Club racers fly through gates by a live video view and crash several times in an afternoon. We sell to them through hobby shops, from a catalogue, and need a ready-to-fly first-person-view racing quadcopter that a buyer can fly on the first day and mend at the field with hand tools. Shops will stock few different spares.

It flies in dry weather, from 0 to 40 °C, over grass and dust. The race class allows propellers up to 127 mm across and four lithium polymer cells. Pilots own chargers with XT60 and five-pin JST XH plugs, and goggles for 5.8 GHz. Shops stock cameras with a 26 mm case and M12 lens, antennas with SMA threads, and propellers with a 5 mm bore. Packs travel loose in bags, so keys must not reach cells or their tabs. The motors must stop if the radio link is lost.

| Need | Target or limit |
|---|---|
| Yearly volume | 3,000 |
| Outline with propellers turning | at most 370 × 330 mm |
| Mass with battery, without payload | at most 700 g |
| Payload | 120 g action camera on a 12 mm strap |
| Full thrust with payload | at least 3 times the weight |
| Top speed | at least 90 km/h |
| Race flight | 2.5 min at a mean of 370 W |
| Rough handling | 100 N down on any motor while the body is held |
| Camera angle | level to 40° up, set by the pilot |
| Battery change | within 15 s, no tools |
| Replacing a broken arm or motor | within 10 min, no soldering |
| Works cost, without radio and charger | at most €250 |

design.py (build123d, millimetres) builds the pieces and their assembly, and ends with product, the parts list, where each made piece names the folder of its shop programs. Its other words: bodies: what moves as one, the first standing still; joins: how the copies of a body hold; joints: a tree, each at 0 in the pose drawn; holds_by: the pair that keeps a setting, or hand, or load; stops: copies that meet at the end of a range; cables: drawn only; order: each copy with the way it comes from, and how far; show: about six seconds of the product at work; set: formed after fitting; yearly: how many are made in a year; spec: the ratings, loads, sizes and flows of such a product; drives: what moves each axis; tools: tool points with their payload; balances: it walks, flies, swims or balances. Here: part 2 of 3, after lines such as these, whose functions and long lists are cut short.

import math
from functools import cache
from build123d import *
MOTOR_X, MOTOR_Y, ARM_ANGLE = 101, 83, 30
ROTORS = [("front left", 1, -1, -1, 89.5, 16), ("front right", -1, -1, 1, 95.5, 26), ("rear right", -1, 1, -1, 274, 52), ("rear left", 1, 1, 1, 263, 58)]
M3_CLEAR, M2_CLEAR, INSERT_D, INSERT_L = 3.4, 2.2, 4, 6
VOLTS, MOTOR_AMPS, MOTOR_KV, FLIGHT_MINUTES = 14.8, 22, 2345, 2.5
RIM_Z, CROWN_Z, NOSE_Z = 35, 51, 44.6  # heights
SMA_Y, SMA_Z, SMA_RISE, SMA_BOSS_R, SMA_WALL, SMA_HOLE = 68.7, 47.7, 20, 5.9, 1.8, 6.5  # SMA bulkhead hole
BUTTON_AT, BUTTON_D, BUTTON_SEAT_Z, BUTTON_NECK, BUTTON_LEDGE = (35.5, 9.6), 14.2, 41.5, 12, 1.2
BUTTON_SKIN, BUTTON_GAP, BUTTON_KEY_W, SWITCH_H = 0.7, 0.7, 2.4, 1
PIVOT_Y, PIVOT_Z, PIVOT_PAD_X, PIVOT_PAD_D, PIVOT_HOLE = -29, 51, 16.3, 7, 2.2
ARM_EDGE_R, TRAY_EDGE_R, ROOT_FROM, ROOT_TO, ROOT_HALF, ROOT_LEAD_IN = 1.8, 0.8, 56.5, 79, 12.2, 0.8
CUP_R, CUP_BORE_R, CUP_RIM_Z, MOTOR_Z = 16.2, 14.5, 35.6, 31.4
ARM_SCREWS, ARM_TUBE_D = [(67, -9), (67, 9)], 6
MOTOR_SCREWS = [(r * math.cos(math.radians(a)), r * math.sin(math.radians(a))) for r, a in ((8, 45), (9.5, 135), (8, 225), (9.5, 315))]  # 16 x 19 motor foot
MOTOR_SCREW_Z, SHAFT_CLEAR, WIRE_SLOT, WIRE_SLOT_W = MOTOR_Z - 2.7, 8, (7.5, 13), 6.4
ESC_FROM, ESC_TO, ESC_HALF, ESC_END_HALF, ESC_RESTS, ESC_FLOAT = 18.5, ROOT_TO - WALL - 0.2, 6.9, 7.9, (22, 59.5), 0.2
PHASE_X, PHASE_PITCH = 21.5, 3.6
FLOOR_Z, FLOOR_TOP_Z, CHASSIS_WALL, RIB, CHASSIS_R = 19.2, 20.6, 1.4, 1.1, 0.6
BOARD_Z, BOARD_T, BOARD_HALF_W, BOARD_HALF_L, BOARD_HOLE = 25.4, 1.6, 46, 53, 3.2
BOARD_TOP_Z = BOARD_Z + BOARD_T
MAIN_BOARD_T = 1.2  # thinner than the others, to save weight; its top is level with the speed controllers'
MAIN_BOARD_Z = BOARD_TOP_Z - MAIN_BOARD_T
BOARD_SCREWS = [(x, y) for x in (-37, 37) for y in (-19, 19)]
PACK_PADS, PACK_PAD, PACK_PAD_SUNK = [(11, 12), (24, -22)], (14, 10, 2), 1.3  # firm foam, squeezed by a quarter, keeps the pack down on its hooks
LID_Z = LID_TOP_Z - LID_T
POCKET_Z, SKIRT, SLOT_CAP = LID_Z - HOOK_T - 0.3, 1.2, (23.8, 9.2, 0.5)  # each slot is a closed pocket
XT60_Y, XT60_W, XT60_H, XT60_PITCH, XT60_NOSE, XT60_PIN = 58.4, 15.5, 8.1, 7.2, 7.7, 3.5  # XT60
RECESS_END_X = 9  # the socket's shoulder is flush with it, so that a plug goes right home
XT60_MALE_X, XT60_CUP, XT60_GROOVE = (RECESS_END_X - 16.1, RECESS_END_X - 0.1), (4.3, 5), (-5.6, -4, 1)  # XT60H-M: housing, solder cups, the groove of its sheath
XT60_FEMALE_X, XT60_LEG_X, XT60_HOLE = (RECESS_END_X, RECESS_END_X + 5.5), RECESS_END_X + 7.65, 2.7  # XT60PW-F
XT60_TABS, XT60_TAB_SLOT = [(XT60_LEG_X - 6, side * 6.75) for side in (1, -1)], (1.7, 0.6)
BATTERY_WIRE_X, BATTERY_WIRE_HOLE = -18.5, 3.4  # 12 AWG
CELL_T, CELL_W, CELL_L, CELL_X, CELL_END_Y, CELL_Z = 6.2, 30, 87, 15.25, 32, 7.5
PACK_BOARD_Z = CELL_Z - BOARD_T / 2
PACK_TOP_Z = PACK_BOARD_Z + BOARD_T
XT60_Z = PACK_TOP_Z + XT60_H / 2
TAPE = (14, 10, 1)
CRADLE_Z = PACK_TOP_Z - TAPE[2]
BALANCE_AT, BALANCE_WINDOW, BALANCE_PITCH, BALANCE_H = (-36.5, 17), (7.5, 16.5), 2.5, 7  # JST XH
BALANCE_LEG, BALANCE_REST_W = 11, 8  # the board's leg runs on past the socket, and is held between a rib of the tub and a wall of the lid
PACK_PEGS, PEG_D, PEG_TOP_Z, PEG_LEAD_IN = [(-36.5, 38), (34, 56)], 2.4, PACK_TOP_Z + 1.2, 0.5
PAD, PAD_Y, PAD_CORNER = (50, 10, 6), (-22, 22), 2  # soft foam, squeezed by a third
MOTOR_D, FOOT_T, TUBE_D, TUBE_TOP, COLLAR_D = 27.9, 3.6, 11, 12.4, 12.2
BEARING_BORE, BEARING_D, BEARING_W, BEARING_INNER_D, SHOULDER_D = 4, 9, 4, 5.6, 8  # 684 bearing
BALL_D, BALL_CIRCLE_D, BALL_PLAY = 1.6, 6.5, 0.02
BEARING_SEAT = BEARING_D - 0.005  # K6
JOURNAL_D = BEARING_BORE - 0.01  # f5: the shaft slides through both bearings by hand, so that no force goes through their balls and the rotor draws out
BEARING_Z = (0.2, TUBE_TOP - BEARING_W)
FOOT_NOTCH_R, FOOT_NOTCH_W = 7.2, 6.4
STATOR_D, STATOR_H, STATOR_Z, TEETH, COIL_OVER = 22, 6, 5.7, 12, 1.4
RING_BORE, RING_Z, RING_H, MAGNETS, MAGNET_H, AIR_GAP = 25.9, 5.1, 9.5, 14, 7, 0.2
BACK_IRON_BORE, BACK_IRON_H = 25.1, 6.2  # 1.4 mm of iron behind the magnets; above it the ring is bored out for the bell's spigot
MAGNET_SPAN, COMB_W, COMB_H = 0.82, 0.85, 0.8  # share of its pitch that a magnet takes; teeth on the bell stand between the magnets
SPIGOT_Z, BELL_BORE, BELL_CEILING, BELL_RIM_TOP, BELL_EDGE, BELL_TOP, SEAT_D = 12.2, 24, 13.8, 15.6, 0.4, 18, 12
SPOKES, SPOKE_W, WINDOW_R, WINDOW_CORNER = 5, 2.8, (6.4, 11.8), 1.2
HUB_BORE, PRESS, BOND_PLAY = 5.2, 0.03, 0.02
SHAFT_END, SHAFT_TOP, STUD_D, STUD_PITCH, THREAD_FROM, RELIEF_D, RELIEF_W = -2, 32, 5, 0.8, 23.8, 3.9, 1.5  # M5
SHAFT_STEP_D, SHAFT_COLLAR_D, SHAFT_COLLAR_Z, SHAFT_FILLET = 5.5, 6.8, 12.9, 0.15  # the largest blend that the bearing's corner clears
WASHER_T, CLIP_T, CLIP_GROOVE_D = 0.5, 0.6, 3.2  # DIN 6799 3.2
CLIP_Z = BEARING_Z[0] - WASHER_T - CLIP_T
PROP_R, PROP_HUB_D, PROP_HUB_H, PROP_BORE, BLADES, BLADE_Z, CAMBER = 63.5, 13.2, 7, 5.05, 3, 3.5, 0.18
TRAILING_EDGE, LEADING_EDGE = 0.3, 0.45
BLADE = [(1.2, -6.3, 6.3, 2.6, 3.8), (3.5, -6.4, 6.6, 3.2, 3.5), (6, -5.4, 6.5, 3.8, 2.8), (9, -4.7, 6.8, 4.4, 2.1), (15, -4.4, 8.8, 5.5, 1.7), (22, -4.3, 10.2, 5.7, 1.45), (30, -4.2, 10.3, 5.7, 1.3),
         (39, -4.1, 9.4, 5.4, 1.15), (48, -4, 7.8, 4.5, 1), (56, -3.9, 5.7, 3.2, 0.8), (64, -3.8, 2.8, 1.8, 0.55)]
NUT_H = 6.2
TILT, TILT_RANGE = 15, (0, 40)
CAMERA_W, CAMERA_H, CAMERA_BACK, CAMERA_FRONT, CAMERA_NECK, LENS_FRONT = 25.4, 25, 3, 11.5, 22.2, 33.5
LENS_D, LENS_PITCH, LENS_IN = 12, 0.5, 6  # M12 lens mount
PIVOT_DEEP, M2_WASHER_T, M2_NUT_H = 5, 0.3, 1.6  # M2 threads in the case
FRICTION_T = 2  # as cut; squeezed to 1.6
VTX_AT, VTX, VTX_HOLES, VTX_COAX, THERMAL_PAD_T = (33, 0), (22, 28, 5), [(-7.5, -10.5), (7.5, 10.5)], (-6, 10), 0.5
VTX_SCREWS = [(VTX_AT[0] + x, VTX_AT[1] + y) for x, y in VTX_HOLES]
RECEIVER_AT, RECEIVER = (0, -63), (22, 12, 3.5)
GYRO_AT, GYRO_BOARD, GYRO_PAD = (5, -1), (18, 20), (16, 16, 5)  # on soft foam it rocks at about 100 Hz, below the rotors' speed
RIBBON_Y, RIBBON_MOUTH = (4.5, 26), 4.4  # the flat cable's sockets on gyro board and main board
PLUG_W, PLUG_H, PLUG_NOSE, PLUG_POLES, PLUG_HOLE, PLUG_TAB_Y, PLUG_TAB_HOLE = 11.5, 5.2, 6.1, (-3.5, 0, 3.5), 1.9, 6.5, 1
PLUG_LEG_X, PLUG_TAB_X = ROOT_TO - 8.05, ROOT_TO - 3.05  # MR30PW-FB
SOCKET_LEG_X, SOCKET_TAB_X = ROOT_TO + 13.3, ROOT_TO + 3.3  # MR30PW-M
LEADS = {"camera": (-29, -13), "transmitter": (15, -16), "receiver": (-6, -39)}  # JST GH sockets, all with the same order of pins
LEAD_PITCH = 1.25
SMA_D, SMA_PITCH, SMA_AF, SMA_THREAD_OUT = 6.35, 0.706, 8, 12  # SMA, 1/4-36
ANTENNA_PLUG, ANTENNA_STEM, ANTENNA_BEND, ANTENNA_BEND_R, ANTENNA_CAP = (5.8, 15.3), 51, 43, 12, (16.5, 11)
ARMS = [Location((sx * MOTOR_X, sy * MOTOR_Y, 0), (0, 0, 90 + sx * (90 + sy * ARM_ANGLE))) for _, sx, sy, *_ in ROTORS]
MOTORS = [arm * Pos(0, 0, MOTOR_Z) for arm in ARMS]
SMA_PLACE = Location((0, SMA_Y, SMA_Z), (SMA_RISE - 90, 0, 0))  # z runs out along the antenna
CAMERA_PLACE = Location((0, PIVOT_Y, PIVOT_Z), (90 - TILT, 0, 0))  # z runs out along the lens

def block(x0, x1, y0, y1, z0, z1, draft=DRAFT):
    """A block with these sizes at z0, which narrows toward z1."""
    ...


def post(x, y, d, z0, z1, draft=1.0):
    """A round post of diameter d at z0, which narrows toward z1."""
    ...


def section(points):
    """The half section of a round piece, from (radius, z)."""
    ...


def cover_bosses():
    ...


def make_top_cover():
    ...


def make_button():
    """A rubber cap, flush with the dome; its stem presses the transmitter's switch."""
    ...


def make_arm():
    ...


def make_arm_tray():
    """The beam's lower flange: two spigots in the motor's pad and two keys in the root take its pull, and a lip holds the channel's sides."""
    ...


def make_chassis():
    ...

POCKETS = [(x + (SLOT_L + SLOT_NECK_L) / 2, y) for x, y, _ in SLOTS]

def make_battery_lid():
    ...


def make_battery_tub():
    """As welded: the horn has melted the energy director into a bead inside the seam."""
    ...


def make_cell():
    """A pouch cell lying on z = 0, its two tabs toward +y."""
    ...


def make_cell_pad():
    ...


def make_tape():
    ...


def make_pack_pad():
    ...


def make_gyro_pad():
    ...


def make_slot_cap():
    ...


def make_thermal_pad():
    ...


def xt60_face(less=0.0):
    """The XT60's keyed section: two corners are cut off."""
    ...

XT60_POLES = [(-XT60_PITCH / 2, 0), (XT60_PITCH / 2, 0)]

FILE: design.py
def make_battery_plug():
    """XT60H-M without its sheath; origin on the line of mating."""
    (x0, x1), (cup_d, cup_l), (g0, g1, deep) = XT60_MALE_X, XT60_CUP, XT60_GROOVE
    bottom = x1 - XT60_NOSE - 0.2
    with BuildPart() as plug:
        with BuildSketch(Plane.YZ.offset(x0)), Locations(*XT60_POLES):  # solder cups, open upward
            Circle(cup_d / 2)
            Circle(cup_d / 2 - 0.5, mode=Mode.SUBTRACT)
        extrude(amount=-cup_l)
        split(bisect_by=Plane.XY, keep=Keep.BOTTOM)
        extrude(Plane.YZ.offset(x0) * xt60_face(), x1 - x0, dir=(1, 0, 0))
        extrude(Plane.YZ.offset(bottom) * xt60_face(0.8), x1, dir=(1, 0, 0), mode=Mode.SUBTRACT)
        with BuildSketch(Plane.YZ.offset(bottom)), Locations(*XT60_POLES):
            Circle(XT60_PIN / 2)
        extrude(amount=XT60_NOSE - 0.7)
        add([block(g0, g1, side * (XT60_W / 2 - deep), side * XT60_W, -XT60_H, XT60_H, 0) for side in (1, -1)], mode=Mode.SUBTRACT)
    return plug.part


def make_battery_socket():
    """XT60PW-F, with its two legs and two anchor tabs."""
    (x0, x1), foot = XT60_FEMALE_X, -XT60_H / 2 - BOARD_T - 0.8
    with BuildPart() as socket:
        extrude(Plane.YZ.offset(x0) * xt60_face(), x1 - x0, dir=(1, 0, 0))
        extrude(Plane.YZ.offset(x0) * xt60_face(0.85), XT60_NOSE, dir=(-1, 0, 0))
        chamfer(socket.faces().sort_by(Axis.X)[0].edges(), 0.4)
        with BuildSketch(Plane.YZ.offset(x0 - XT60_NOSE)), Locations(*XT60_POLES):
            Circle(XT60_PIN / 2)
        extrude(amount=XT60_NOSE, mode=Mode.SUBTRACT)
        for y, _ in XT60_POLES:
            add([block(x1, XT60_LEG_X + 1.85, y - 1.5, y + 1.5, -1.5, 1.5, 0), post(XT60_LEG_X, y, XT60_HOLE - 0.3, 0, foot, 0)])
        add([block(x - 0.6, x + 0.6, y - 0.15, y + 0.15, 0, foot, 0) for x, y in XT60_TABS])
    return socket.part


def make_balance_socket():
    with BuildPart() as socket:  # JST B5B-XH-A
        Box(5.75, 14.9, BALANCE_H, align=(Align.CENTER, Align.CENTER, Align.MIN))
        with Locations((0, 0, 2)):
            Box(4.2, 13.3, 5, align=(Align.CENTER, Align.CENTER, Align.MIN), mode=Mode.SUBTRACT)
        with Locations((0, 0, -3)), GridLocations(0, BALANCE_PITCH, 1, 5):
            Cylinder(0.35, 9, align=(Align.CENTER, Align.CENTER, Align.MIN))
    return socket.part


# ================================================================ boards
def arm_point(k, x, y):
    return tuple((ARMS[k] * Pos(x, y)).position)[:2]


def main_board_edge():
    """An octagon whose slanted sides face the arms, with a tongue for the battery's wires and a bay at the nose."""
    (x, y), (u, v) = arm_point(3, ROOT_TO + 0.8, 0), (-math.sin(math.radians(ARM_ANGLE)), math.cos(math.radians(ARM_ANGLE)))
    side, end = y + (BOARD_HALF_W - x) * v / u, x + (BOARD_HALF_L - y) * u / v
    left, top, bay = BATTERY_WIRE_X - 5.8, XT60_Y + 7.4, 9 - BOARD_HALF_L
    return [(BOARD_HALF_W, -side), (BOARD_HALF_W, side), (end, BOARD_HALF_L), (10, BOARD_HALF_L), (-4, top), (left, top), (left, y + (-left - x) * v / u), (-BOARD_HALF_W, side),
            (-BOARD_HALF_W, -side), (-end, -BOARD_HALF_L), (4 - end, -BOARD_HALF_L), (-12, bay), (12, bay), (end - 4, -BOARD_HALF_L), (end, -BOARD_HALF_L)]


def controller_edge():
    """A strip with a waist, by which the arm's two screw tubes locate it, and a wider end for the plug's anchor tabs."""
    x, waist = ARM_SCREWS[1][0], ARM_SCREWS[1][1] - ARM_TUBE_D / 2 - 0.2
    half = [(ESC_FROM, ESC_HALF), (x - 2.9, ESC_HALF), (x - 1.4, waist), (x + 1.3, waist), (x + 3.4, ESC_END_HALF), (ESC_TO, ESC_END_HALF)]
    return [(u, -v) for u, v in half] + half[::-1]


def pack_board_edge():
    """A bar across the cells' tabs, with a leg to each socket."""
    near, far, half = CELL_END_Y + 1, XT60_Y - XT60_W / 2 - 3.6, XT60_W / 2 + 0.25
    left, right, inner, mouth = BALANCE_AT[0] - 4.5, 40, -CELL_X - CELL_W / 2 - 2.2, RECESS_END_X + 0.1
    return [(left, BALANCE_AT[1] - BALANCE_LEG), (inner, BALANCE_AT[1] - BALANCE_LEG), (inner, near), (right, near), (right, 57), (26, XT60_Y + half), (mouth, XT60_Y + half), (mouth, XT60_Y - half),
            (mouth + 2.1, XT60_Y - half), (mouth + 2.1, far), (left, far)]


def connector_holes(leg_x, tab_x):
    return [(leg_x, y, PLUG_HOLE) for y in PLUG_POLES] + [(tab_x, side * PLUG_TAB_Y, PLUG_TAB_HOLE) for side in (1, -1)]


LEG_PLAY = 0.25
MAIN_BOARD_HOLES = [(*p, BOARD_HOLE) for p in BOARD_SCREWS] + [(*p, M2_CLEAR) for p in VTX_SCREWS] + [(BATTERY_WIRE_X, XT60_Y + y, BATTERY_WIRE_HOLE) for y, _ in XT60_POLES] + \
                   [(*arm_point(k, x, y), d) for k in range(4) for x, y, d in connector_holes(SOCKET_LEG_X, SOCKET_TAB_X)]
PACK_BOARD_HOLES = [(*p, PEG_D + 0.1) for p in PACK_PEGS] + [(XT60_LEG_X, XT60_Y + y, XT60_HOLE) for y, _ in XT60_POLES] + \
                   [(BALANCE_AT[0], BALANCE_AT[1] + k * BALANCE_PITCH, 0.7 + LEG_PLAY) for k in range(-2, 3)]
BOARD_CORNER = 1


def bare_board(edge, holes=(), slots=(), thickness=BOARD_T):
    with BuildPart() as board:
        with BuildSketch() as face:
            Polygon(*edge, align=None)
            fillet(face.vertices(), BOARD_CORNER)
            for x, y, d in holes:
                with Locations((x, y)):
                    Circle(d / 2, mode=Mode.SUBTRACT)
            for x, y, size in slots:
                with Locations((x, y)):
                    SlotOverall(*size, mode=Mode.SUBTRACT)
        extrude(amount=thickness)
    return board.part


def make_main_board():
    return bare_board(main_board_edge(), MAIN_BOARD_HOLES, thickness=MAIN_BOARD_T)


def make_speed_controller():
    return bare_board(controller_edge(), connector_holes(PLUG_LEG_X, PLUG_TAB_X))


def make_pack_board():
    return bare_board(pack_board_edge(), PACK_BOARD_HOLES, [(x, XT60_Y + y, XT60_TAB_SLOT) for x, y in XT60_TABS])


def make_gyro_board():
    return bare_board([(sx * GYRO_BOARD[0] / 2, sy * GYRO_BOARD[1] / 2) for sx, sy in ((-1, -1), (1, -1), (1, 1), (-1, 1))])


def arm_connector(x0, x1, leg_x, tab_x, nose):
    """Either half of the MR30PW, standing on z = 0 in the arm's frame; its contacts are left out."""
    foot = -BOARD_T - 1
    with BuildPart() as half:
        with BuildSketch(Plane.YZ.offset(x0)), Locations((0, PLUG_H / 2)):
            RectangleRounded(PLUG_W, PLUG_H, 0.6)
        extrude(amount=x1 - x0)
        with BuildSketch(Plane.YZ.offset(ROOT_TO)) as key, Locations((0, PLUG_H / 2)):
            Rectangle(PLUG_W - 1.1 - 0.1 * nose, PLUG_H - 1.2 - 0.1 * nose)
            chamfer(key.vertices().group_by(Axis.X)[0], 1)
        extrude(amount=PLUG_NOSE + 0.3 * (not nose), mode=Mode.ADD if nose else Mode.SUBTRACT)
        back, r = x0 if nose else x1, (PLUG_HOLE - 0.3) / 2
        for y in PLUG_POLES:  # the contacts' tails bend down into the board
            add([block(back, leg_x + math.copysign(r + 0.1, leg_x - back), y - r - 0.1, y + r + 0.1, PLUG_H / 2 - r, PLUG_H / 2 + r, 0), post(leg_x, y, 2 * r, PLUG_H / 2, foot, 0)])
        for side in (1, -1):
            add([block(tab_x - 1, tab_x + 1, side * (PLUG_W / 2 - 0.1), side * (PLUG_TAB_Y + 0.4), 0, 2, 0), post(tab_x, side * PLUG_TAB_Y, PLUG_TAB_HOLE - 0.3, 0, foot, 0)])
    return half.part


def make_arm_plug():
    return arm_connector(ROOT_TO - 5.5, ROOT_TO, PLUG_LEG_X, PLUG_TAB_X, True)


def make_arm_socket():
    return arm_connector(ROOT_TO + 0.1, ROOT_TO + 9.1, SOCKET_LEG_X, SOCKET_TAB_X, False)


def make_lead_socket():
    with BuildPart() as socket:  # JST BM04B-GHS
        Box(8.25, 4.25, 4.05, align=(Align.CENTER, Align.CENTER, Align.MIN))
        with Locations((0, 0, 1)):
            Box(5.1, 2.5, 4, align=(Align.CENTER, Align.CENTER, Align.MIN), mode=Mode.SUBTRACT)
        with Locations((0, -2.1, 4.05)):  # ridge for the plug's latch
            Box(2, 0.45, 0.6, align=(Align.CENTER, Align.MAX, Align.MAX))
    return socket.part


def make_lead_plug():
    with BuildPart() as plug:  # JST GHR-04V-S
        with Locations((0, 0, 1)):
            Box(5, 2.4, 5.7, align=(Align.CENTER, Align.CENTER, Align.MIN))
        with BuildSketch(Plane.YZ):  # latch
            Polygon((-1.2, 6.7), (-3, 6.7), (-3, 2.6), (-2.6, 2.6), (-2.2, 3.35), (-2.6, 3.35), (-2.6, 6.2), (-1.2, 6.2), align=None)
        extrude(amount=1, both=True)
    return plug.part


COAX_D, COAX_H = 2, 1.3  # U.FL


def make_transmitter():
    """A screened board with a flat back, and its menu switch under the cover's button."""
    with BuildPart() as unit:
        Box(VTX[0], VTX[1], BOARD_T, align=(Align.CENTER, Align.CENTER, Align.MIN))
        with Locations((0, -1, 0)):
            Box(VTX[0] - 2, VTX[1] / 2, VTX[2], align=(Align.CENTER, Align.CENTER, Align.MIN))
        with Locations((BUTTON_AT[0] - VTX_AT[0], BUTTON_AT[1] - VTX_AT[1], 0)):
            Box(4.5, 4.5, VTX[2], align=(Align.CENTER, Align.CENTER, Align.MIN))
            Cylinder(1.3, VTX[2] + SWITCH_H, align=(Align.CENTER, Align.CENTER, Align.MIN))
        add(post(*VTX_COAX, COAX_D, BOARD_T, BOARD_T + COAX_H, 0))
        add([post(x, y, M2_CLEAR, 0, BOARD_T, 0) for x, y in VTX_HOLES], mode=Mode.SUBTRACT)
    return unit.part


def make_coax_plug():
    with BuildPart() as plug:  # U.FL
        add([post(0, 0, COAX_D + 1, 0, 2.6, 0), block(-1, 1, 0, 4, 0.6, 2.5, 0)])
        add(post(0, 0, COAX_D, 0, COAX_H, 0), mode=Mode.SUBTRACT)
    return plug.part


def make_receiver():
    with BuildPart() as unit:
        Box(*RECEIVER, align=(Align.CENTER, Align.CENTER, Align.MIN))
        fillet(unit.edges().filter_by(Axis.X), 1)
        with Locations((7, -2, RECEIVER[2])):  # bind button
            Cylinder(1, 1)
    return unit.part


# ================================================================ motor
FOOT_PROFILE = [(MOTOR_D / 2 - 0.4, 0), (MOTOR_D / 2, 0.4), (MOTOR_D / 2, FOOT_T - 0.4), (MOTOR_D / 2 - 0.4, FOOT_T), (COLLAR_D / 2, FOOT_T), (COLLAR_D / 2, STATOR_Z),
                (TUBE_D / 2, STATOR_Z), (TUBE_D / 2, TUBE_TOP - 0.3), (TUBE_D / 2 - 0.3, TUBE_TOP), (BEARING_SEAT / 2 + 0.3, TUBE_TOP), (BEARING_SEAT / 2, TUBE_TOP - 0.3), (BEARING_SEAT / 2, BEARING_Z[1]),
                (SHOULDER_D / 2, BEARING_Z[1]), (SHOULDER_D / 2, BEARING_Z[0] + BEARING_W), (BEARING_SEAT / 2, BEARING_Z[0] + BEARING_W), (BEARING_SEAT / 2, 0.3), (BEARING_SEAT / 2 + 0.3, 0)]


def make_motor_base():
    with BuildPart() as base:
        revolve(section(FOOT_PROFILE), Axis.Z)
        with BuildSketch(), PolarLocations(FOOT_NOTCH_R + 10, 4):  # ways for air and the phase wires
            SlotOverall(20, FOOT_NOTCH_W)
        extrude(amount=FOOT_T, mode=Mode.SUBTRACT)
        with BuildSketch(), Locations(*MOTOR_SCREWS):
            Circle(1.5)
        extrude(amount=FOOT_T, mode=Mode.SUBTRACT)
    return base.part


def bell_window():
    """One opening between two spokes, about +x."""
    with BuildSketch() as window:
        Circle(WINDOW_R[1])
        Circle(WINDOW_R[0], mode=Mode.SUBTRACT)
        for side in (1, -1):
            edge = Rot(0, 0, side * 180 / SPOKES) * Pos(0, side * (20 - SPOKE_W / 2))
            with Locations(edge):
                Rectangle(60, 40, mode=Mode.SUBTRACT)
        fillet(window.vertices(), WINDOW_CORNER)
    return window.sketch


def comb_angles():
    """The middles of the gaps between the magnets."""
    return [(k + (1 + MAGNET_SPAN) / 2) * 360 / MAGNETS for k in range(MAGNETS)]


def make_bell():
    r, ring_top, spigot, tip = MOTOR_D / 2, RING_Z + RING_H, (RING_BORE - BOND_PLAY) / 2, SPIGOT_Z - COMB_H
    with BuildPart() as bell:
        revolve(section([(HUB_BORE / 2, BELL_CEILING + 0.3), (HUB_BORE / 2 + 0.3, BELL_CEILING), (BELL_BORE / 2, BELL_CEILING), (BELL_BORE / 2, tip), (spigot - 0.3, tip), (spigot, tip + 0.3), (spigot, ring_top), (r, ring_top),
                         (r, BELL_RIM_TOP - BELL_EDGE), (r - BELL_EDGE, BELL_RIM_TOP), (SEAT_D / 2, BELL_TOP - 0.6), (SEAT_D / 2, BELL_TOP), (HUB_BORE / 2, BELL_TOP)]), Axis.Z)
        with BuildSketch(Plane.XY.offset(tip)):  # a comb that spaces the magnets and takes their torque
            Circle(r)
            with PolarLocations(spigot, MAGNETS, comb_angles()[0]):
                Rectangle(4, COMB_W, mode=Mode.SUBTRACT)
        extrude(amount=COMB_H, mode=Mode.SUBTRACT)
        with BuildSketch(Plane.XY.offset(SPIGOT_Z)), PolarLocations(0, SPOKES, 180 / SPOKES):
            add(bell_window())
        extrude(amount=BELL_TOP, mode=Mode.SUBTRACT)
    return bell.part


def make_flux_ring():
    r, bore, iron = MOTOR_D / 2, RING_BORE / 2, BACK_IRON_BORE / 2
    with BuildPart() as ring:
        revolve(section([(iron, 0), (r, 0), (r, RING_H - 0.1), (r - 0.1, RING_H), (bore + 0.2, RING_H), (bore, RING_H - 0.2), (bore, BACK_IRON_H), (iron, BACK_IRON_H)]), Axis.Z)
    return ring.part


def make_shaft():
    journal, seat, stud = JOURNAL_D / 2, (HUB_BORE + PRESS) / 2, STUD_D / 2
    with BuildPart() as shaft:
        revolve(section([(0, SHAFT_END), (journal - 0.3, SHAFT_END), (journal, SHAFT_END + 0.3), (journal, CLIP_Z - 0.05), (CLIP_GROOVE_D / 2, CLIP_Z - 0.05), (CLIP_GROOVE_D / 2, CLIP_Z + CLIP_T),
                         (journal, CLIP_Z + CLIP_T), (journal, TUBE_TOP - SHAFT_FILLET), (journal + SHAFT_FILLET, TUBE_TOP), (SHAFT_STEP_D / 2, TUBE_TOP), (SHAFT_STEP_D / 2, SHAFT_COLLAR_Z), (SHAFT_COLLAR_D / 2, SHAFT_COLLAR_Z), (SHAFT_COLLAR_D / 2, BELL_CEILING),
                         (seat, BELL_CEILING), (seat, BELL_TOP - 0.6), (stud, BELL_TOP - 0.2), (stud, THREAD_FROM - RELIEF_W), (RELIEF_D / 2, THREAD_FROM - RELIEF_W), (RELIEF_D / 2, THREAD_FROM),
                         (stud, THREAD_FROM), (stud, SHAFT_TOP - 0.6), (stud - 0.6, SHAFT_TOP), (0, SHAFT_TOP)]), Axis.Z)
    return shaft.part


def make_magnet():
    inner, outer = STATOR_D / 2 + AIR_GAP, BACK_IRON_BORE / 2 - BOND_PLAY
    with BuildPart() as magnet:
        revolve(section([(inner, 0), (outer, 0), (outer, MAGNET_H), (inner, MAGNET_H)]), Axis.Z, MAGNET_SPAN * 360 / MAGNETS)
    return magnet.part


TOOTH_W, YOKE_R, SHOE_R = 1.8, 6.7, 10.3


def make_stator_core():
    with BuildPart() as core:
        with BuildSketch():
            Circle(STATOR_D / 2)
            Circle(SHOE_R, mode=Mode.SUBTRACT)
            with PolarLocations(STATOR_D / 2, TEETH, 180 / TEETH):
                Rectangle(3, 1.2, mode=Mode.SUBTRACT)
            with PolarLocations((YOKE_R + SHOE_R) / 2, TEETH):
                Rectangle(SHOE_R - YOKE_R + 0.6, TOOTH_W)
            Circle(YOKE_R)
            Circle(TUBE_D / 2 + 0.02, mode=Mode.SUBTRACT)
        extrude(amount=STATOR_H)
        add(post(0, 0, TUBE_D + 0.6, 0, 0.4, 45), mode=Mode.SUBTRACT)
    return core.part


def make_winding():
    """Twelve coils and the ring of wires that links them."""
    with BuildPart() as coil:
        for r, width, over in ((YOKE_R + 0.1, 3.4, COIL_OVER - 0.4), (SHOE_R - 0.35, 4.4, COIL_OVER)):
            with BuildSketch(Plane.YZ.offset(r)), Locations((0, STATOR_H / 2)):
                RectangleRounded(width, STATOR_H + 2 * over, width * 0.4)
        loft(ruled=True)
        with Locations((YOKE_R, 0, STATOR_H / 2)):
            Box(10, TOOTH_W + 0.04, STATOR_H + 0.04, mode=Mode.SUBTRACT)
    with BuildPart() as winding:
        with PolarLocations(0, TEETH):
            add(coil.part)
        revolve(section([(YOKE_R - 0.3, -0.2), (YOKE_R - 0.3, -1.2), (YOKE_R + 0.6, -1.2), (YOKE_R + 0.6, -0.2)]), Axis.Z)
    return winding.part


def make_ring(bore, outside, thickness):
    with BuildPart() as ring:
        with BuildSketch():
            Circle(outside / 2)
            Circle(bore / 2, mode=Mode.SUBTRACT)
        extrude(amount=thickness)
    return ring.part


def ball_row(play=0.0):
    return Solid.make_torus(BALL_CIRCLE_D / 2, BALL_D / 2 + play, Plane.XY.offset(BEARING_W / 2))


def make_bearing_inner():
    bore, r = BEARING_BORE / 2, BEARING_INNER_D / 2
    with BuildPart() as ring:
        revolve(section([(bore + 0.15, 0), (r, 0), (r, BEARING_W), (bore + 0.15, BEARING_W), (bore, BEARING_W - 0.15), (bore, 0.15)]), Axis.Z)
        add(ball_row(BALL_PLAY), mode=Mode.SUBTRACT)
    return ring.part

def make_bearing_outer():
    r, shield, bore = BEARING_D / 2, SHOULDER_D / 2 - 0.15, BEARING_INNER_D / 2 + 0.1
    with BuildPart() as ring:
        revolve(section([(bore, 0.2), (shield, 0.2), (shield, 0), (r - 0.15, 0), (r, 0.15), (r, BEARING_W - 0.15), (r - 0.15, BEARING_W), (shield, BEARING_W), (shield, BEARING_W - 0.2), (bore, BEARING_W - 0.2)]), Axis.Z)
        add(ball_row())
    return ring.part


def make_clip():
    with BuildPart() as clip:  # DIN 6799 3.2, open toward +x
        with BuildSketch():
            Circle(3.5)
            Circle(CLIP_GROOVE_D / 2, mode=Mode.SUBTRACT)
            Polygon((0, -1.35), (0.9, -1.35), (4, -2.1), (4, 2.1), (0.9, 1.35), (0, 1.35), align=None, mode=Mode.SUBTRACT)
        extrude(amount=CLIP_T)
    return clip.part


# ================================================================ propeller
def blade_line(row, hand, offset):
    """Points across a blade: its middle line (offset 0), back (1) or face (-1)."""
    radius, trailing, leading, rise, thick = row
    start, chord, points = trailing + TRAILING_EDGE / 2, leading - trailing - (TRAILING_EDGE + LEADING_EDGE) / 2, []
    for f, full in ((0, 0), (0.2, 0.42), (0.45, 0.82), (0.7, 1), (0.88, 0.72), (1, 0)):
        middle = Vector(radius, hand * (start + chord * f), BLADE_Z + rise * (f - 0.5) + CAMBER * chord * f * (1 - f))
        square = Vector(0, -hand * (rise + CAMBER * chord * (1 - 2 * f)), chord).normalized()
        edge = TRAILING_EDGE + (LEADING_EDGE - TRAILING_EDGE) * f
        points.append(middle + square * offset * (edge + (thick - edge) * full) / 2)
    return points


def hub_hollows():
    """The bore, and six holes that core the hub out from below."""
    r = (PROP_BORE + PROP_HUB_D) / 4
    holes = [post(r * math.cos(k * math.pi / 3), r * math.sin(k * math.pi / 3), 1.8, 0, PROP_HUB_H - 2, 1) for k in range(6)]
    return [post(0, 0, PROP_BORE, 0, PROP_HUB_H, 0), *holes]


def propeller(hand):
    """hand: +1 turns anticlockwise, -1 clockwise. The curved edge leads."""
    sections = []
    for row in BLADE:
        back, middle, face = (blade_line(row, hand, offset) for offset in (1, 0, -1))
        nose, tail = (middle[-1] - middle[-2]).normalized() * LEADING_EDGE / 2, (middle[0] - middle[1]).normalized() * TRAILING_EDGE / 2
        sections.append(Wire([Edge.make_spline(back), Edge.make_three_point_arc(back[-1], middle[-1] + nose, face[-1]),
                              Edge.make_spline(face[::-1]), Edge.make_three_point_arc(face[0], middle[0] + tail, back[0])]))
    with BuildPart() as blade:
        add(Solid.make_loft(sections))
        with BuildSketch():  # the tip is rounded toward the leading edge
            with BuildLine():
                tip = Spline((PROP_R - 0.1, -hand * 5), (PROP_R - 0.6, 0), (PROP_R - 2.4, hand * 3.4), (PROP_R - 6, hand * 6))
                Polyline(tip @ 1, (PROP_R + 2, hand * 6), (PROP_R + 2, -hand * 5), tip @ 0)
            make_face()
        extrude(amount=PROP_HUB_H, dir=(0, 0, 1), mode=Mode.SUBTRACT)
    with BuildPart() as prop:
        add(post(0, 0, PROP_HUB_D, 0, PROP_HUB_H, 1))
        with PolarLocations(0, BLADES):
            add(blade.part)
        add(hub_hollows(), mode=Mode.SUBTRACT)
    return prop.part


def make_propeller_ccw():
    return propeller(1)


def make_propeller_cw():
    return propeller(-1)


def make_prop_nut():
    with BuildPart() as nut:  # M5 flanged lock nut
        with BuildSketch():
            RegularPolygon(4, 6, major_radius=False)
        extrude(amount=NUT_H - 1.7)
        revolve(section([(0, 0), (5.3, 0), (5.3, 0.6), (3.9, 1.4), (3.9, NUT_H - 0.4), (3.5, NUT_H), (0, NUT_H)]), Axis.Z)
        add(post(0, 0, STUD_D, 0, NUT_H, 0), mode=Mode.SUBTRACT)
        add([post(0, 0, 6.6, NUT_H - 1.3, NUT_H - 0.3, 0), post(0, 0, 5.9, NUT_H - 0.3, NUT_H, 0)], mode=Mode.SUBTRACT)  # the rim is rolled over the nylon ring
    return nut.part


# ================================================================ camera and antenna
def make_camera():
    """The 26 mm case; origin on the pivot, z along the lens, y up."""
    with BuildPart() as case:
        with BuildSketch(Plane.XY.offset(-CAMERA_BACK)):
            RectangleRounded(CAMERA_W, CAMERA_H, 4)
        extrude(amount=CAMERA_BACK + CAMERA_FRONT)
        chamfer(case.faces().sort_by(Axis.Z)[0].edges(), 0.6)
        for z, less, corner in ((CAMERA_FRONT, 0, 4), (CAMERA_FRONT + 2, 1.6, 4.5), (CAMERA_FRONT + 5, 6.6, 6), (CAMERA_NECK - 2.5, 10.2, 6.8), (CAMERA_NECK, 11, 6.8)):
            with BuildSketch(Plane.XY.offset(z)):
                RectangleRounded(CAMERA_W - less, CAMERA_H - less, corner)
        loft()
        with Locations((0, -7, -CAMERA_BACK)):  # socket of the lead
            Box(8, 4, 4)
        add(post(0, 0, LENS_D, CAMERA_NECK, CAMERA_NECK - LENS_IN - 1, 0), mode=Mode.SUBTRACT)
        for side in (1, -1):
            add(Solid.make_cylinder(1, PIVOT_DEEP, Plane((side * CAMERA_W / 2, 0, 0), z_dir=(-side, 0, 0))), mode=Mode.SUBTRACT)
    return case.part


def make_lens():
    """M12 x 0.5 lens with its knurled lock ring."""
    z, r = CAMERA_NECK, LENS_D / 2
    with BuildPart() as lens:
        revolve(section([(0, z - LENS_IN), (r, z - LENS_IN), (r, z), (7.6, z), (7.6, z + 1.5), (7, z + 1.8), (7.6, z + 2.1), (7.6, z + 3.6), (r, z + 3.6), (r, LENS_FRONT - 5.2), (8.5, LENS_FRONT - 4),
                         (8.5, LENS_FRONT - 0.4), (8.1, LENS_FRONT), (5.5, LENS_FRONT), (5.5, LENS_FRONT - 0.8), (0, LENS_FRONT - 0.8)]), Axis.Z)
        with BuildSketch(Plane.XY.offset(z)), PolarLocations(7.7, 40):
            Rectangle(0.6, 0.6, rotation=45)
        extrude(amount=3.6, mode=Mode.SUBTRACT)
    return lens.part


def make_lens_glass():
    with BuildPart() as glass:
        with BuildSketch(Plane.XZ):
            with BuildLine():
                Polyline((0, LENS_FRONT + 1.2), (0, LENS_FRONT - 0.8), (5.5, LENS_FRONT - 0.8), (5.5, LENS_FRONT - 0.4))
                TangentArc((0, LENS_FRONT + 1.2), (5.5, LENS_FRONT - 0.4), tangent=(1, 0))
            make_face()
        revolve(axis=Axis.Z)
    return glass.part


def hexagon(across, z0, z1):
    """A hexagon with its corners turned off."""
    r = across / 2
    with BuildPart() as solid:
        with BuildSketch(Plane.XY.offset(z0)):
            RegularPolygon(r, 6, major_radius=False, rotation=30)
        extrude(amount=z1 - z0)
        revolve(section([(0, z0), (r - 0.1, z0), (r * 1.2, z0 + 0.5), (r * 1.2, z1 - 0.5), (r - 0.1, z1), (0, z1)]), Axis.Z, mode=Mode.INTERSECT)
    return solid.part


def make_antenna_socket():
    """SMA bulkhead jack; z = 0 is the outer face of the boss."""
    with BuildPart() as jack:
        add(hexagon(SMA_AF, -SMA_WALL - 2, -SMA_WALL))
        add(post(0, 0, SMA_D, -SMA_WALL, SMA_THREAD_OUT, 0))
        add(post(0, 0, 3.6, -SMA_WALL - 2, -SMA_WALL - 7, 0))  # crimp sleeve
        add(post(0, 0, 4.6, SMA_THREAD_OUT, SMA_THREAD_OUT - 2, 0), mode=Mode.SUBTRACT)
    return jack.part


def make_antenna_nut():
    with BuildPart() as nut:
        add(hexagon(SMA_AF, 0, 2.3))
        add(post(0, 0, SMA_D, 0, 2.3, 0), mode=Mode.SUBTRACT)
    return nut.part


def make_antenna_plug():
    z0, z1 = ANTENNA_PLUG
    with BuildPart() as plug:
        add(hexagon(SMA_AF - 0.8, z0, z0 + 2.6))
        add(hexagon(SMA_AF, z0 + 2.6, z1 - 1))
        add(post(0, 0, 5.6, z1 - 1, z1, 0))
        add(post(0, 0, SMA_D, z0, SMA_THREAD_OUT, 0), mode=Mode.SUBTRACT)
    return plug.part


def make_antenna():
    """Sleeve, semi-rigid stem and cap."""
    z, (d, h) = ANTENNA_PLUG[1], ANTENNA_CAP
    with BuildPart() as antenna:
        revolve(section([(0, z), (3.3, z), (3.3, z + 14), (2.7, z + 15.5), (2.7, z + 19.5), (2.1, z + 19.5), (2.1, ANTENNA_STEM), (0, ANTENNA_STEM)]), Axis.Z)
        bend = Axis((0, -ANTENNA_BEND_R, ANTENNA_STEM), (1, 0, 0))
        revolve(antenna.faces().sort_by(Axis.Z)[-1], bend, ANTENNA_BEND)
        with BuildPart(mode=Mode.PRIVATE) as cap:
            with Locations((0, 0, ANTENNA_STEM - 0.5)):
                Cylinder(d / 2, h, align=(Align.CENTER, Align.CENTER, Align.MIN))
            fillet(cap.edges().filter_by(GeomType.CIRCLE), 1.2)
        add(cap.part.rotate(bend, ANTENNA_BEND))
    return antenna.part


# ================================================================ fasteners
def make_screw(d, length, head, socket, sunk=0.0):
    """head: (radius, z) from the shank outward and over the top; sunk: how far a countersunk head reaches down."""
    top = head[-1][1]
    with BuildPart() as screw:
        revolve(section([(0, -length), (d / 2 - 0.3, -length), (d / 2, 0.3 - length), (d / 2, -sunk), *head, (0, top)]), Axis.Z)
        with BuildSketch(Plane.XY.offset(top)):
            if socket:
                RegularPolygon(socket / 2, 6, major_radius=False)
            else:
                Rectangle(2, 0.5)
                Rectangle(0.5, 2)
        extrude(amount=-1, mode=Mode.SUBTRACT)
    return screw.part


def make_m2_nut():
    with BuildPart() as nut:  # ISO 4032
        add(hexagon(4, 0, M2_NUT_H))
        add(post(0, 0, 2, 0, M2_NUT_H, 0), mode=Mode.SUBTRACT)
    return nut.part


def make_insert():
    with BuildPart() as insert:
        revolve(section([(1.5, 0), (INSERT_D / 2, 0), (INSERT_D / 2, -INSERT_L), (1.5, -INSERT_L)]), Axis.Z)
    return insert.part


# ================================================================ places
ON_BOARD = Pos(0, 0, BOARD_TOP_Z)
BELLS = [Location((sx * MOTOR_X, sy * MOTOR_Y, MOTOR_Z), (0, 0, spoke)) for _, sx, sy, _, _, spoke in ROTORS]
PROPS = [Location((sx * MOTOR_X, sy * MOTOR_Y, MOTOR_Z + BELL_TOP), (0, 0, blade)) for _, sx, sy, _, blade, _ in ROTORS]
UPSIDE_DOWN = Rot(180, 0, 0)
CHEEKS = [Location((0, PIVOT_Y, PIVOT_Z), (0, side * 90, 0)) for side in (1, -1)]  # z runs out along the pivot
RECEIVER_Z, VTX_Z, GYRO_Z, PLUG_TOP_Z = FLOOR_TOP_Z + TAPE[2], BOARD_TOP_Z + THERMAL_PAD_T, BOARD_TOP_Z + GYRO_PAD[2], BOARD_TOP_Z + 6.7
COAX_PLACE = Pos(VTX_AT[0] + VTX_COAX[0], VTX_AT[1] + VTX_COAX[1], VTX_Z + BOARD_T)

if __name__ == "__main__":
    arm, tray, controller, arm_plug, arm_socket = make_arm(), make_arm_tray(), make_speed_controller(), make_arm_plug(), make_arm_socket()
    base, core, winding, bell, flux_ring, magnet, shaft = make_motor_base(), make_stator_core(), make_winding(), make_bell(), make_flux_ring(), make_magnet(), make_shaft()
    outer_ring, inner_ring = make_bearing_outer(), make_bearing_inner()
    thrust_washer, clip = make_ring(BEARING_BORE + 0.05, 6.5, WASHER_T), make_clip()
    clockwise, anticlockwise, prop_nut, nut_ring = make_propeller_cw(), make_propeller_ccw(), make_prop_nut(), make_ring(STUD_D, 6.6, 1)
    button_screw = make_screw(3, 6, [(2.85, 0), (2.85, 0.3), (2.3, 1.1), (1.3, 1.65)], 2)  # ISO 7380
    arm_screw = make_screw(3, 22, [(3.36, 0)], 2, 1.86)  # ISO 10642
    camera_screw, transmitter_screw = (make_screw(2, length, [(2, 0), (2, 0.7), (1.7, 1.3), (1.1, 1.6)], 0) for length in (8, 6))  # ISO 7045
    insert, m2_nut, m2_washer, friction_washer = make_insert(), make_m2_nut(), make_ring(PIVOT_HOLE, 5, M2_WASHER_T), make_ring(PIVOT_HOLE, PIVOT_PAD_D, FRICTION_T)
    slot_cap, pack_pad = make_slot_cap(), make_pack_pad()
    cell, cell_pad, tape, lead_socket, lead_plug = make_cell(), make_cell_pad(), make_tape(), make_lead_socket(), make_lead_plug()
    assembly = Compound(children=[
        Location() * make_chassis(),  # Chassis-1
        Location() * make_top_cover(),  # Top cover-1
        Pos(*BUTTON_AT) * make_button(),  # Button-1
        *[Pos(x, y, RIM_Z) * UPSIDE_DOWN * insert for x, y in cover_bosses()],  # Insert
        *[Pos(x, y, MAIN_BOARD_Z) * insert for x, y in BOARD_SCREWS],  # Insert
        *[Pos(x, y, FLOOR_Z + 0.09) * UPSIDE_DOWN * arm_screw for x, y in cover_bosses()],  # Arm screw
        *[place * arm for place in ARMS],  # Arm
        *[place * tray for place in ARMS],  # Arm tray
        *[place * Pos(0, 0, BOARD_Z) * controller for place in ARMS],  # Speed controller
        *[place * ON_BOARD * arm_plug for place in ARMS],  # Arm plug
        *[place * Pos(x, y, MOTOR_SCREW_Z) * UPSIDE_DOWN * button_screw for place in ARMS for x, y in MOTOR_SCREWS],  # Button screw
        *[place * base for place in MOTORS],  # Motor base
        *[place * Pos(0, 0, STATOR_Z) * core for place in MOTORS],  # Stator core
        *[place * Pos(0, 0, STATOR_Z) * winding for place in MOTORS],  # Stator winding
        *[place * Pos(0, 0, z) * outer_ring for place in MOTORS for z in BEARING_Z],  # Bearing outer ring
        *[place * Pos(0, 0, z) * inner_ring for place in MOTORS for z in BEARING_Z],  # Bearing inner ring
        *[place * bell for place in BELLS],  # Bell
        *[place * shaft for place in BELLS],  # Shaft
        *[place * Pos(0, 0, RING_Z) * flux_ring for place in BELLS],  # Flux ring
        *[place * Location((0, 0, SPIGOT_Z - MAGNET_H), (0, 0, k * 360 / MAGNETS)) * magnet for place in BELLS for k in range(MAGNETS)],  # Magnet
        *[place * Pos(0, 0, CLIP_Z + CLIP_T) * thrust_washer for place in MOTORS],  # Thrust washer
        *[place * Pos(0, 0, CLIP_Z) * clip for place in MOTORS],  # Shaft clip
        *[place * clockwise for place in PROPS[::2]],  # Clockwise propeller
        *[place * anticlockwise for place in PROPS[1::2]],  # Anticlockwise propeller
        *[place * Pos(0, 0, PROP_HUB_H) * prop_nut for place in PROPS],  # Propeller nut
        *[place * Pos(0, 0, PROP_HUB_H + NUT_H - 1.3) * nut_ring for place in PROPS],  # Nut insert
        Pos(0, 0, MAIN_BOARD_Z) * make_main_board(),  # Main board-1
        *[place * ON_BOARD * arm_socket for place in ARMS],  # Arm socket
        Pos(0, XT60_Y, XT60_Z) * make_battery_plug(),  # Battery plug-1
        *[Pos(x, y, BOARD_TOP_Z) * button_screw for x, y in BOARD_SCREWS],  # Button screw
        Pos(*GYRO_AT, BOARD_TOP_Z) * make_gyro_pad(),  # Gyro pad-1
        Pos(*GYRO_AT, GYRO_Z) * make_gyro_board(),  # Gyro board-1
        *[Pos(x, y, BOARD_TOP_Z) * lead_socket for x, y in LEADS.values()],  # Lead socket
        *[Pos(x, y, BOARD_TOP_Z) * lead_plug for x, y in LEADS.values()],  # Lead plug
        Pos(0, XT60_Y, CRADLE_Z) * tape,  # Foam tape-1
        Pos(*RECEIVER_AT, FLOOR_TOP_Z) * tape,  # Foam tape-2
        Pos(*VTX_AT, BOARD_TOP_Z) * make_thermal_pad(),  # Thermal pad-1
        Pos(*VTX_AT, VTX_Z) * make_transmitter(),  # Video transmitter-1
        *[Pos(x, y, VTX_Z + BOARD_T) * transmitter_screw for x, y in VTX_SCREWS],  # Transmitter screw
        *[Pos(x, y, MAIN_BOARD_Z - M2_NUT_H) * m2_nut for x, y in VTX_SCREWS],  # Transmitter nut
        COAX_PLACE * make_coax_plug(),  # Coax plug-1
        Pos(*RECEIVER_AT, RECEIVER_Z) * make_receiver(),  # Receiver-1
        CAMERA_PLACE * make_camera(),  # Camera-1
        CAMERA_PLACE * make_lens(),  # Lens-1
        CAMERA_PLACE * make_lens_glass(),  # Lens glass-1
        *[place * Pos(0, 0, CAMERA_W / 2) * friction_washer for place in CHEEKS],  # Friction washer
        *[place * Pos(0, 0, PIVOT_PAD_X) * m2_washer for place in CHEEKS],  # Camera washer
        *[place * Pos(0, 0, PIVOT_PAD_X + M2_WASHER_T) * camera_screw for place in CHEEKS],  # Camera screw
        SMA_PLACE * make_antenna_socket(),  # Antenna socket-1
        SMA_PLACE * make_ring(SMA_HOLE, 9.4, 0.5),  # Antenna washer-1
        SMA_PLACE * Pos(0, 0, 0.5) * make_antenna_nut(),  # Antenna nut-1
        SMA_PLACE * make_antenna_plug(),  # Antenna plug-1
        SMA_PLACE * make_antenna(),  # Antenna-1
        Location() * make_battery_tub(),  # Battery tub-1
        Location() * make_battery_lid(),  # Battery lid-1
        Pos(0, 0, PACK_BOARD_Z) * make_pack_board(),  # Pack board-1
        Pos(0, XT60_Y, XT60_Z) * make_battery_socket(),  # Battery socket-1
        Pos(*BALANCE_AT, PACK_TOP_Z) * make_balance_socket(),  # Balance socket-1
        *[Location((side * CELL_X, CELL_END_Y, CELL_Z), (0, flip, 0)) * cell for flip in (180, 0) for side in (1, -1)],  # Cell
        *[Pos(0, y, LID_Z - PAD[2]) * cell_pad for y in PAD_Y],  # Cell pad
        *[Pos(x, y, POCKET_Z - SLOT_CAP[2]) * slot_cap for x, y in POCKETS],  # Slot cap
        *[Pos(x, y, FLOOR_Z + PACK_PAD_SUNK - PACK_PAD[2]) * pack_pad for x, y in PACK_PADS],  # Pack pad
    ])


# ================================================================ product
UP, DOWN = [0, 0, 1], [0, 0, -1]


def at(place, *point):
    return [round(v, 3) for v in (place * Pos(*point)).position]


def way(place, *direction):
    return [round(v, 5) for v in ((place * Pos(*direction)).position - place.position).normalized()]


def copies(name, first, count):
    return [f"{name}-{first + k}" for k in range(count)]


def put(names, source=None, travel=30):
    names = [names] if isinstance(names, str) else names
    return {"put": names, "from": source, "travel": travel} if source else {"put": names}


def made(folder, material, finish):
    return {"folder": folder, "material": material, "finish": finish}


def bought(name, material, finish, grams, **more):
    return {"bought": name, "material": material, "finish": finish, "grams": grams, **more}


def thread(male, d, pitch, start, end):
    return {"male": male, "d": d, "pitch": pitch, "from": list(start), "to": list(end)}


def propeller_of(n):
    return f"{'Clockwise' if ROTORS[n - 1][3] < 0 else 'Anticlockwise'} propeller-{(n + 1) // 2}"


def magnets_of(n):
    return copies("Magnet", (n - 1) * MAGNETS + 1, MAGNETS)


def rotor_of(n):
    turning = ["Bell", "Shaft", "Flux ring", "Thrust washer", "Shaft clip", "Propeller nut", "Nut insert"]
    return [f"{name}-{n}" for name in turning] + copies("Bearing inner ring", 2 * n - 1, 2) + magnets_of(n) + [propeller_of(n)]


def arm_joins(n):
    return [[f"Shaft-{n}", f"Bell-{n}", "press"], [f"Flux ring-{n}", f"Bell-{n}", "glue"], [f"Stator core-{n}", f"Motor base-{n}", "glue"],
            *[[magnet, f"Flux ring-{n}", "glue"] for magnet in magnets_of(n)],
            *[[ring, f"Motor base-{n}", "press"] for ring in copies("Bearing outer ring", 2 * n - 1, 2)],  # a light press against the shoulder, with retaining compound
            [f"Arm plug-{n}", f"Speed controller-{n}", "solder"], [f"Arm socket-{n}", "Main board-1", "solder"]]


def arm_steps(n):
    bearing = [[f"Bearing outer ring-{k}", f"Bearing inner ring-{k}"] for k in (2 * n - 1, 2 * n)]
    screws = copies("Button screw", 4 * n - 3, 4)
    return [
        # Once the glue has set, each rotor is spun and trimmed to G6.3 with balancing putty inside the bell
        {"group": f"rotor {n}", "steps": [put(f"Bell-{n}"), put(f"Shaft-{n}", DOWN), put(f"Flux ring-{n}", DOWN, 12), put(magnets_of(n), DOWN, 12)]},
        {"group": f"motor {n}", "steps": [put(f"Motor base-{n}"), put(bearing[0], DOWN, 8), put(bearing[1], UP, 8), put([f"Stator core-{n}", f"Stator winding-{n}"], UP, 12),
                                          put(f"@rotor {n}", UP, 20), put(f"Thrust washer-{n}", DOWN, 5), put(f"Shaft clip-{n}", way(ARMS[n - 1], -1, 0, 0), 20)]},
        {"group": f"controller {n}", "steps": [put(f"Speed controller-{n}"), put(f"Arm plug-{n}", UP, 8)]},
        # Two screws hold the motor while its wires are soldered to the controller's underside, at the arm's open face; the tray and the other two follow.
        {"group": f"arm {n}", "steps": [put(f"Arm-{n}"), put(f"@motor {n}", UP, 12), put(screws[::2], DOWN, 12), put(f"@controller {n}", DOWN, 12), put(f"Arm tray-{n}", DOWN, 10), put(screws[1::2], DOWN, 12)]}]


def lead(d, finish, *points):
    """points: (body, place, direction), or (place, direction) on the frame."""
    return {"d": d, "finish": finish, "through": [[p[0] if len(p) == 3 else "frame", list(p[-2]), list(p[-1])] for p in points]}


def phase_wire(arm, k):
    x, z = WIRE_SLOT[0] + 1.3, BOARD_Z - 0.85
    points = [((x, 1.8 * k, MOTOR_Z + STATOR_Z - COIL_OVER + 0.1), DOWN), ((x, 1.8 * k, MOTOR_Z - 0.8), DOWN), ((x + 7, 2.4 * k, z), (1, 0.2 * k, 0)), ((PHASE_X, PHASE_PITCH * k, z), (1, 0, 0))]
    return lead(1.6, "black rubber", *[(at(arm, *point), way(arm, *direction)) for point, direction in points])


def battery_wire(y, colour):
    """12 AWG silicone wire from one of the plug's cups up to the main board's underside."""
    return lead(4.5, f"{colour} rubber", ((XT60_MALE_X[0] - XT60_CUP[1] / 2, XT60_Y + y, XT60_Z), (-1, 0, 0.4)), ((BATTERY_WIRE_X, XT60_Y + y, MAIN_BOARD_Z), UP))


def ribbon():
    """Eight-way flat cable, with a slack arch from the gyro board down to the main board."""
    x, start, end = GYRO_AT[0], GYRO_AT[1] + RIBBON_Y[0] + RIBBON_MOUTH, RIBBON_Y[1] - RIBBON_MOUTH
    return lead(0.3, "white plastic", ((x, start, GYRO_Z + BOARD_T + 0.8), (0, 1, 0)), ((x, start + 6, GYRO_Z + 4.5), (0, 1, 0)), ((x, end - 4, GYRO_Z), (0, 0.1, -1)), ((x, end, BOARD_TOP_Z + 0.8), (0, 1, 0)))


def harness(name, colours, *points):
    """Four wires side by side, down into a JST GH plug. points: (place, direction, the way across the wires); the first may name its body before them."""
    points += (((*LEADS[name], PLUG_TOP_Z), DOWN, points[-1][-1]),)
    return [lead(0.8, f"{colour} plastic", *[(*body, tuple(Vector(place) + Vector(across) * (k - 1.5) * LEAD_PITCH), direction) for *body, place, direction, across in points])
            for k, colour in enumerate(colours)]


def aerial(side):
    x, y, z = RECEIVER_AT[0] + side * RECEIVER[0] / 2, RECEIVER_AT[1], RECEIVER_Z + 1.5
    return lead(1.1, "grey plastic", ((x, y - 4, z), (side, 0, 0)), ((x + side * 12, y - 3.5, z + 3), (side, 0.25, 0.4)), ((x + side * 22, y - 1, z + 9), (side, 0.3, 0.8)))


ROTOR_NUMBERS = range(1, len(ROTORS) + 1)
OUTWARD, INWARD = way(SMA_PLACE, 0, 0, 1), way(SMA_PLACE, 0, 0, -1)
STATOR = "wound stator 2206 for a brushless outrunner motor, 12 teeth, 2345 rpm/V, 16.8 V 24 A"
CAMERA = "FPV camera 600 TVL, 26 mm case, M12 lens, 5 V 0.7 W"
LENS_THREAD = LENS_D, LENS_PITCH, (0, 0, CAMERA_NECK - LENS_IN), (0, 0, CAMERA_NECK)
ANTENNA = "5.8 GHz circular-polarised antenna with SMA plug"
LOCK_NUT = "flanged nylon-insert lock nut M5, aluminium"
TOP_SPEED = MOTOR_KV * VOLTS * 6  # degrees a second, unloaded

product = {
    "name": "Racing quadcopter",
    "yearly": 3000,
    "pieces": {
        "Top cover": made("top_cover", "PC-ABS", "#0c0d0f gloss plastic"),
        "Button": made("button", "TPU", "#0c0d0f gloss plastic"),
        "Chassis": made("chassis", "PA6-GF30", "#141518 plastic"),
        "Arm": made("arm", "PA6-GF30", "#141518 gloss plastic"),
        "Arm tray": made("arm_tray", "PA6-GF30", "#141518 plastic"),
        "Battery tub": {**made("battery_tub", "PC-ABS V0", "#0c0d0f gloss plastic"), "set": True},
        "Battery lid": made("battery_lid", "PC-ABS V0", "#141518 plastic"),
        "Slot cap": made("slot_cap", "PC V0", "#141518 plastic"),
        "Motor base": {**made("motor_base", "aluminium 7075-T6", "black anodised"), "threads": [thread(False, 3, 0.5, (x, y, 0), (x, y, FOOT_T)) for x, y in MOTOR_SCREWS]},
        "Bell": made("bell", "aluminium 7075-T6", "black anodised"),
        "Flux ring": made("flux_ring", "mild steel S235", "blackened steel"),
        "Shaft": {**made("shaft", "stainless steel 420", "stainless steel"), "threads": [thread(True, STUD_D, STUD_PITCH, (0, 0, THREAD_FROM), (0, 0, SHAFT_TOP))]},
        "Main board": made("main_board", "FR4", "#101c38 plastic"),
        "Gyro board": made("gyro_board", "FR4", "#101c38 plastic"),
        "Speed controller": made("speed_controller", "FR4", "black plastic"),
        "Pack board": made("pack_board", "FR4", "green plastic"),
        "Cell pad": made("cell_pad", "foam", "dark grey foam"),
        "Foam tape": made("foam_tape", "foam", "dark grey foam"),
        "Pack pad": made("pack_pad", "foam", "dark grey foam"),
        "Gyro pad": made("gyro_pad", "foam", "dark grey foam"),
        "Thermal pad": made("thermal_pad", "silicone", "grey rubber"),  # glass-reinforced thermal sheet, 3 W/m K
        "Clockwise propeller": bought("racing propeller 5 x 5 x 3, clockwise, 5 mm bore", "PC", "clear #1479a8 plastic", 3.8),
        "Anticlockwise propeller": bought("racing propeller 5 x 5 x 3, anticlockwise, 5 mm bore", "PC", "clear #1479a8 plastic", 3.8),
        "Stator core": bought(STATOR, "electrical steel", "#14666e paint", 7.2),
        "Stator winding": bought(STATOR, "copper", "copper", 3.8),
        "Magnet": bought("arc magnet N52SH, 7 x 4.4 x 1.3", "neodymium", "nickel", 0.31),
        "Bearing outer ring": {"bought": "BEARING 684"},
        "Bearing inner ring": {"bought": "BEARING 684"},
        "Thrust washer": bought("brass shim washer 4 x 6.5 x 0.5", "brass", "brass", 0.09),
        "Shaft clip": {"bought": "DIN6799 3.2"},
        "Propeller nut": bought(LOCK_NUT, "aluminium", "black anodised", 0.6, threads=[thread(False, STUD_D, STUD_PITCH, (0, 0, 0), (0, 0, NUT_H - 1.3))]),
        "Nut insert": bought(LOCK_NUT, "nylon", "#d8dde0 plastic", 0.02),
        "Arm screw": {"bought": "ISO10642 M3x22", "finish": "blackened steel"},  # with a nylon locking patch
        "Button screw": {"bought": "ISO7380 M3x6", "finish": "blackened steel"},  # set with medium thread lock
        "Insert": {"bought": "INSERT M3x6"},  # knurled outside
        "Transmitter screw": {"bought": "ISO7045 M2x6"},
        "Transmitter nut": {"bought": "ISO4032 M2"},  # set with medium thread lock
        "Camera screw": {"bought": "ISO7045 M2x8 with nylon patch", "finish": "blackened steel"},  # DIN 267-28: it keeps the screw set and bears being eased; an adhesive coating would crack the cover and the case
        "Camera washer": {"bought": "ISO7089 M2", "finish": "blackened steel"},
        "Friction washer": bought("rubber washer 2.2 x 7 x 2, EPDM", "rubber EPDM", "black rubber", 0.08),
        "Camera": bought(CAMERA, "ABS", "#17181a plastic", 8, threads=[thread(False, 2, 0.4, (side * CAMERA_W / 2, 0, 0), (side * (CAMERA_W / 2 - PIVOT_DEEP), 0, 0)) for side in (1, -1)] + [thread(False, *LENS_THREAD)]),
        "Lens": bought(CAMERA, "aluminium", "black anodised", 3.7, threads=[thread(True, *LENS_THREAD)]),
        "Lens glass": bought(CAMERA, "glass", "#2a1a14 gloss plastic", 0.3),
        "Video transmitter": bought("5.8 GHz video transmitter module, 25 to 600 mW, 5 V 3 W", "FR4 under a steel screen", "nickel", 4),
        "Receiver": bought("2.4 GHz serial radio receiver with telemetry, 5 V 0.35 W", "FR4 in heat-shrink", "black plastic", 2.5),
        "Antenna socket": bought("SMA bulkhead jack on an RG178 lead", "brass", "gold", 3.5, threads=[thread(True, SMA_D, SMA_PITCH, (0, 0, -SMA_WALL), (0, 0, SMA_THREAD_OUT))]),
        "Coax plug": bought("U.FL plug for RG178", "brass", "gold", 0.1),
        "Antenna washer": bought("SMA washer 6.5 x 9.4 x 0.5", "brass", "gold", 0.15),
        "Antenna nut": bought("SMA panel nut 1/4-36", "brass", "gold", 0.45, threads=[thread(False, SMA_D, SMA_PITCH, (0, 0, 0), (0, 0, 2.3))]),
        "Antenna plug": bought(ANTENNA, "brass", "gold", 2.3, threads=[thread(False, SMA_D, SMA_PITCH, (0, 0, ANTENNA_PLUG[0]), (0, 0, SMA_THREAD_OUT))]),
        "Antenna": bought(ANTENNA, "coaxial cable and ABS", "#121314 plastic", 5.2),
        "Arm plug": bought("Amass MR30PW-FB plug, right angle, 3 poles, 15 A, 30 A in bursts", "nylon and brass", "yellow plastic", 1.6),
        "Arm socket": bought("Amass MR30PW-M socket, right angle, 3 poles, 15 A, 30 A in bursts", "nylon and brass", "yellow plastic", 1.5),
        "Battery plug": bought("Amass XT60H-M plug with solder cups, 60 A, 100 A in bursts", "nylon and brass", "yellow plastic", 3.5),
        "Battery socket": bought("Amass XT60PW-F socket, right angle, 60 A, 100 A in bursts", "nylon and brass", "yellow plastic", 4.5),
        "Balance socket": bought("JST B5B-XH-A balance socket", "nylon", "white plastic", 0.5),
        "Lead socket": bought("JST BM04B-GHS socket", "nylon", "white plastic", 0.15),
        "Lead plug": bought("JST GHR-04V-S plug", "nylon", "white plastic", 0.1),
        "Cell": bought("lithium polymer pouch cell 623087, 3.7 V, 1300 mAh, 70C, with tabs", "cell in aluminium foil", "aluminium", 34),
    },
    "bodies": {
        "frame": ["Chassis-1"],
        **{f"{name} rotor": rotor_of(n) for n, (name, *_) in enumerate(ROTORS, 1)},
        "camera": ["Camera-1", "Lens-1", "Lens glass-1", *copies("Camera screw", 1, 2)],  # the screws are eased to tilt it and tightened again
    },
    "joins": [
        *[join for n in ROTOR_NUMBERS for join in arm_joins(n)],
        *[[insert, "Top cover-1", "press"] for insert in copies("Insert", 1, 8)],  # inserts are pressed in hot, and the plastic flows into their knurl
        *[[insert, "Chassis-1", "press"] for insert in copies("Insert", 9, 4)],
        *[[socket, "Main board-1", "solder"] for socket in copies("Lead socket", 1, 3)],
        *[[f"Lead plug-{n}", f"Lead socket-{n}", "snap"] for n in (1, 2, 3)], ["Coax plug-1", "Video transmitter-1", "press"],
        *[[part, "Pack board-1", "solder"] for part in ["Battery socket-1", "Balance socket-1", *copies("Cell", 1, 4)]],
        # Cells, pads, tapes and caps stick by self-adhesive faces, not by liquid glue
        *[[f"Cell-{n}", other, "glue"] for n in (1, 2) for other in ("Battery tub-1", f"Cell-{n + 2}")],
        *[[pad, "Battery lid-1", "glue"] for pad in copies("Cell pad", 1, 2) + copies("Slot cap", 1, 4)],
        *[[pad, "Chassis-1", "glue"] for pad in copies("Foam tape", 1, 2) + copies("Pack pad", 1, 2)],
        ["Battery plug-1", "Foam tape-1", "glue"], ["Receiver-1", "Foam tape-2", "glue"], ["Gyro pad-1", "Main board-1", "glue"], ["Gyro board-1", "Gyro pad-1", "glue"],
        ["Lens glass-1", "Lens-1", "glue"], ["Button-1", "Top cover-1", "snap"],
        ["Battery lid-1", "Battery tub-1", "weld"],  # by ultrasound, all round the rim
        ["Battery lid-1", "Chassis-1", "snap"],  # the pack hangs on four hooks and is locked by the latch; it slides off only while the thumb pad is pressed in
    ],
    "joints": [
        *[{"name": name, "type": "hinge", "on": "frame", "moves": f"{name} rotor", "at": [sx * MOTOR_X, sy * MOTOR_Y, MOTOR_Z + STATOR_Z], "axis": UP} for name, sx, sy, *_ in ROTORS],
        {"name": "camera tilt", "type": "hinge", "on": "frame", "moves": "camera", "at": [0, PIVOT_Y, PIVOT_Z], "axis": [-1, 0, 0],
         "range": [end - TILT for end in TILT_RANGE], "holds_by": ["Friction washer-1", "Camera-1"]},  # both screws squeeze a rubber washer between cheek and case
    ],
    "stops": [{"joint": "camera tilt", "at": end - TILT, "between": ["Camera-1", "Top cover-1"]} for end in TILT_RANGE],
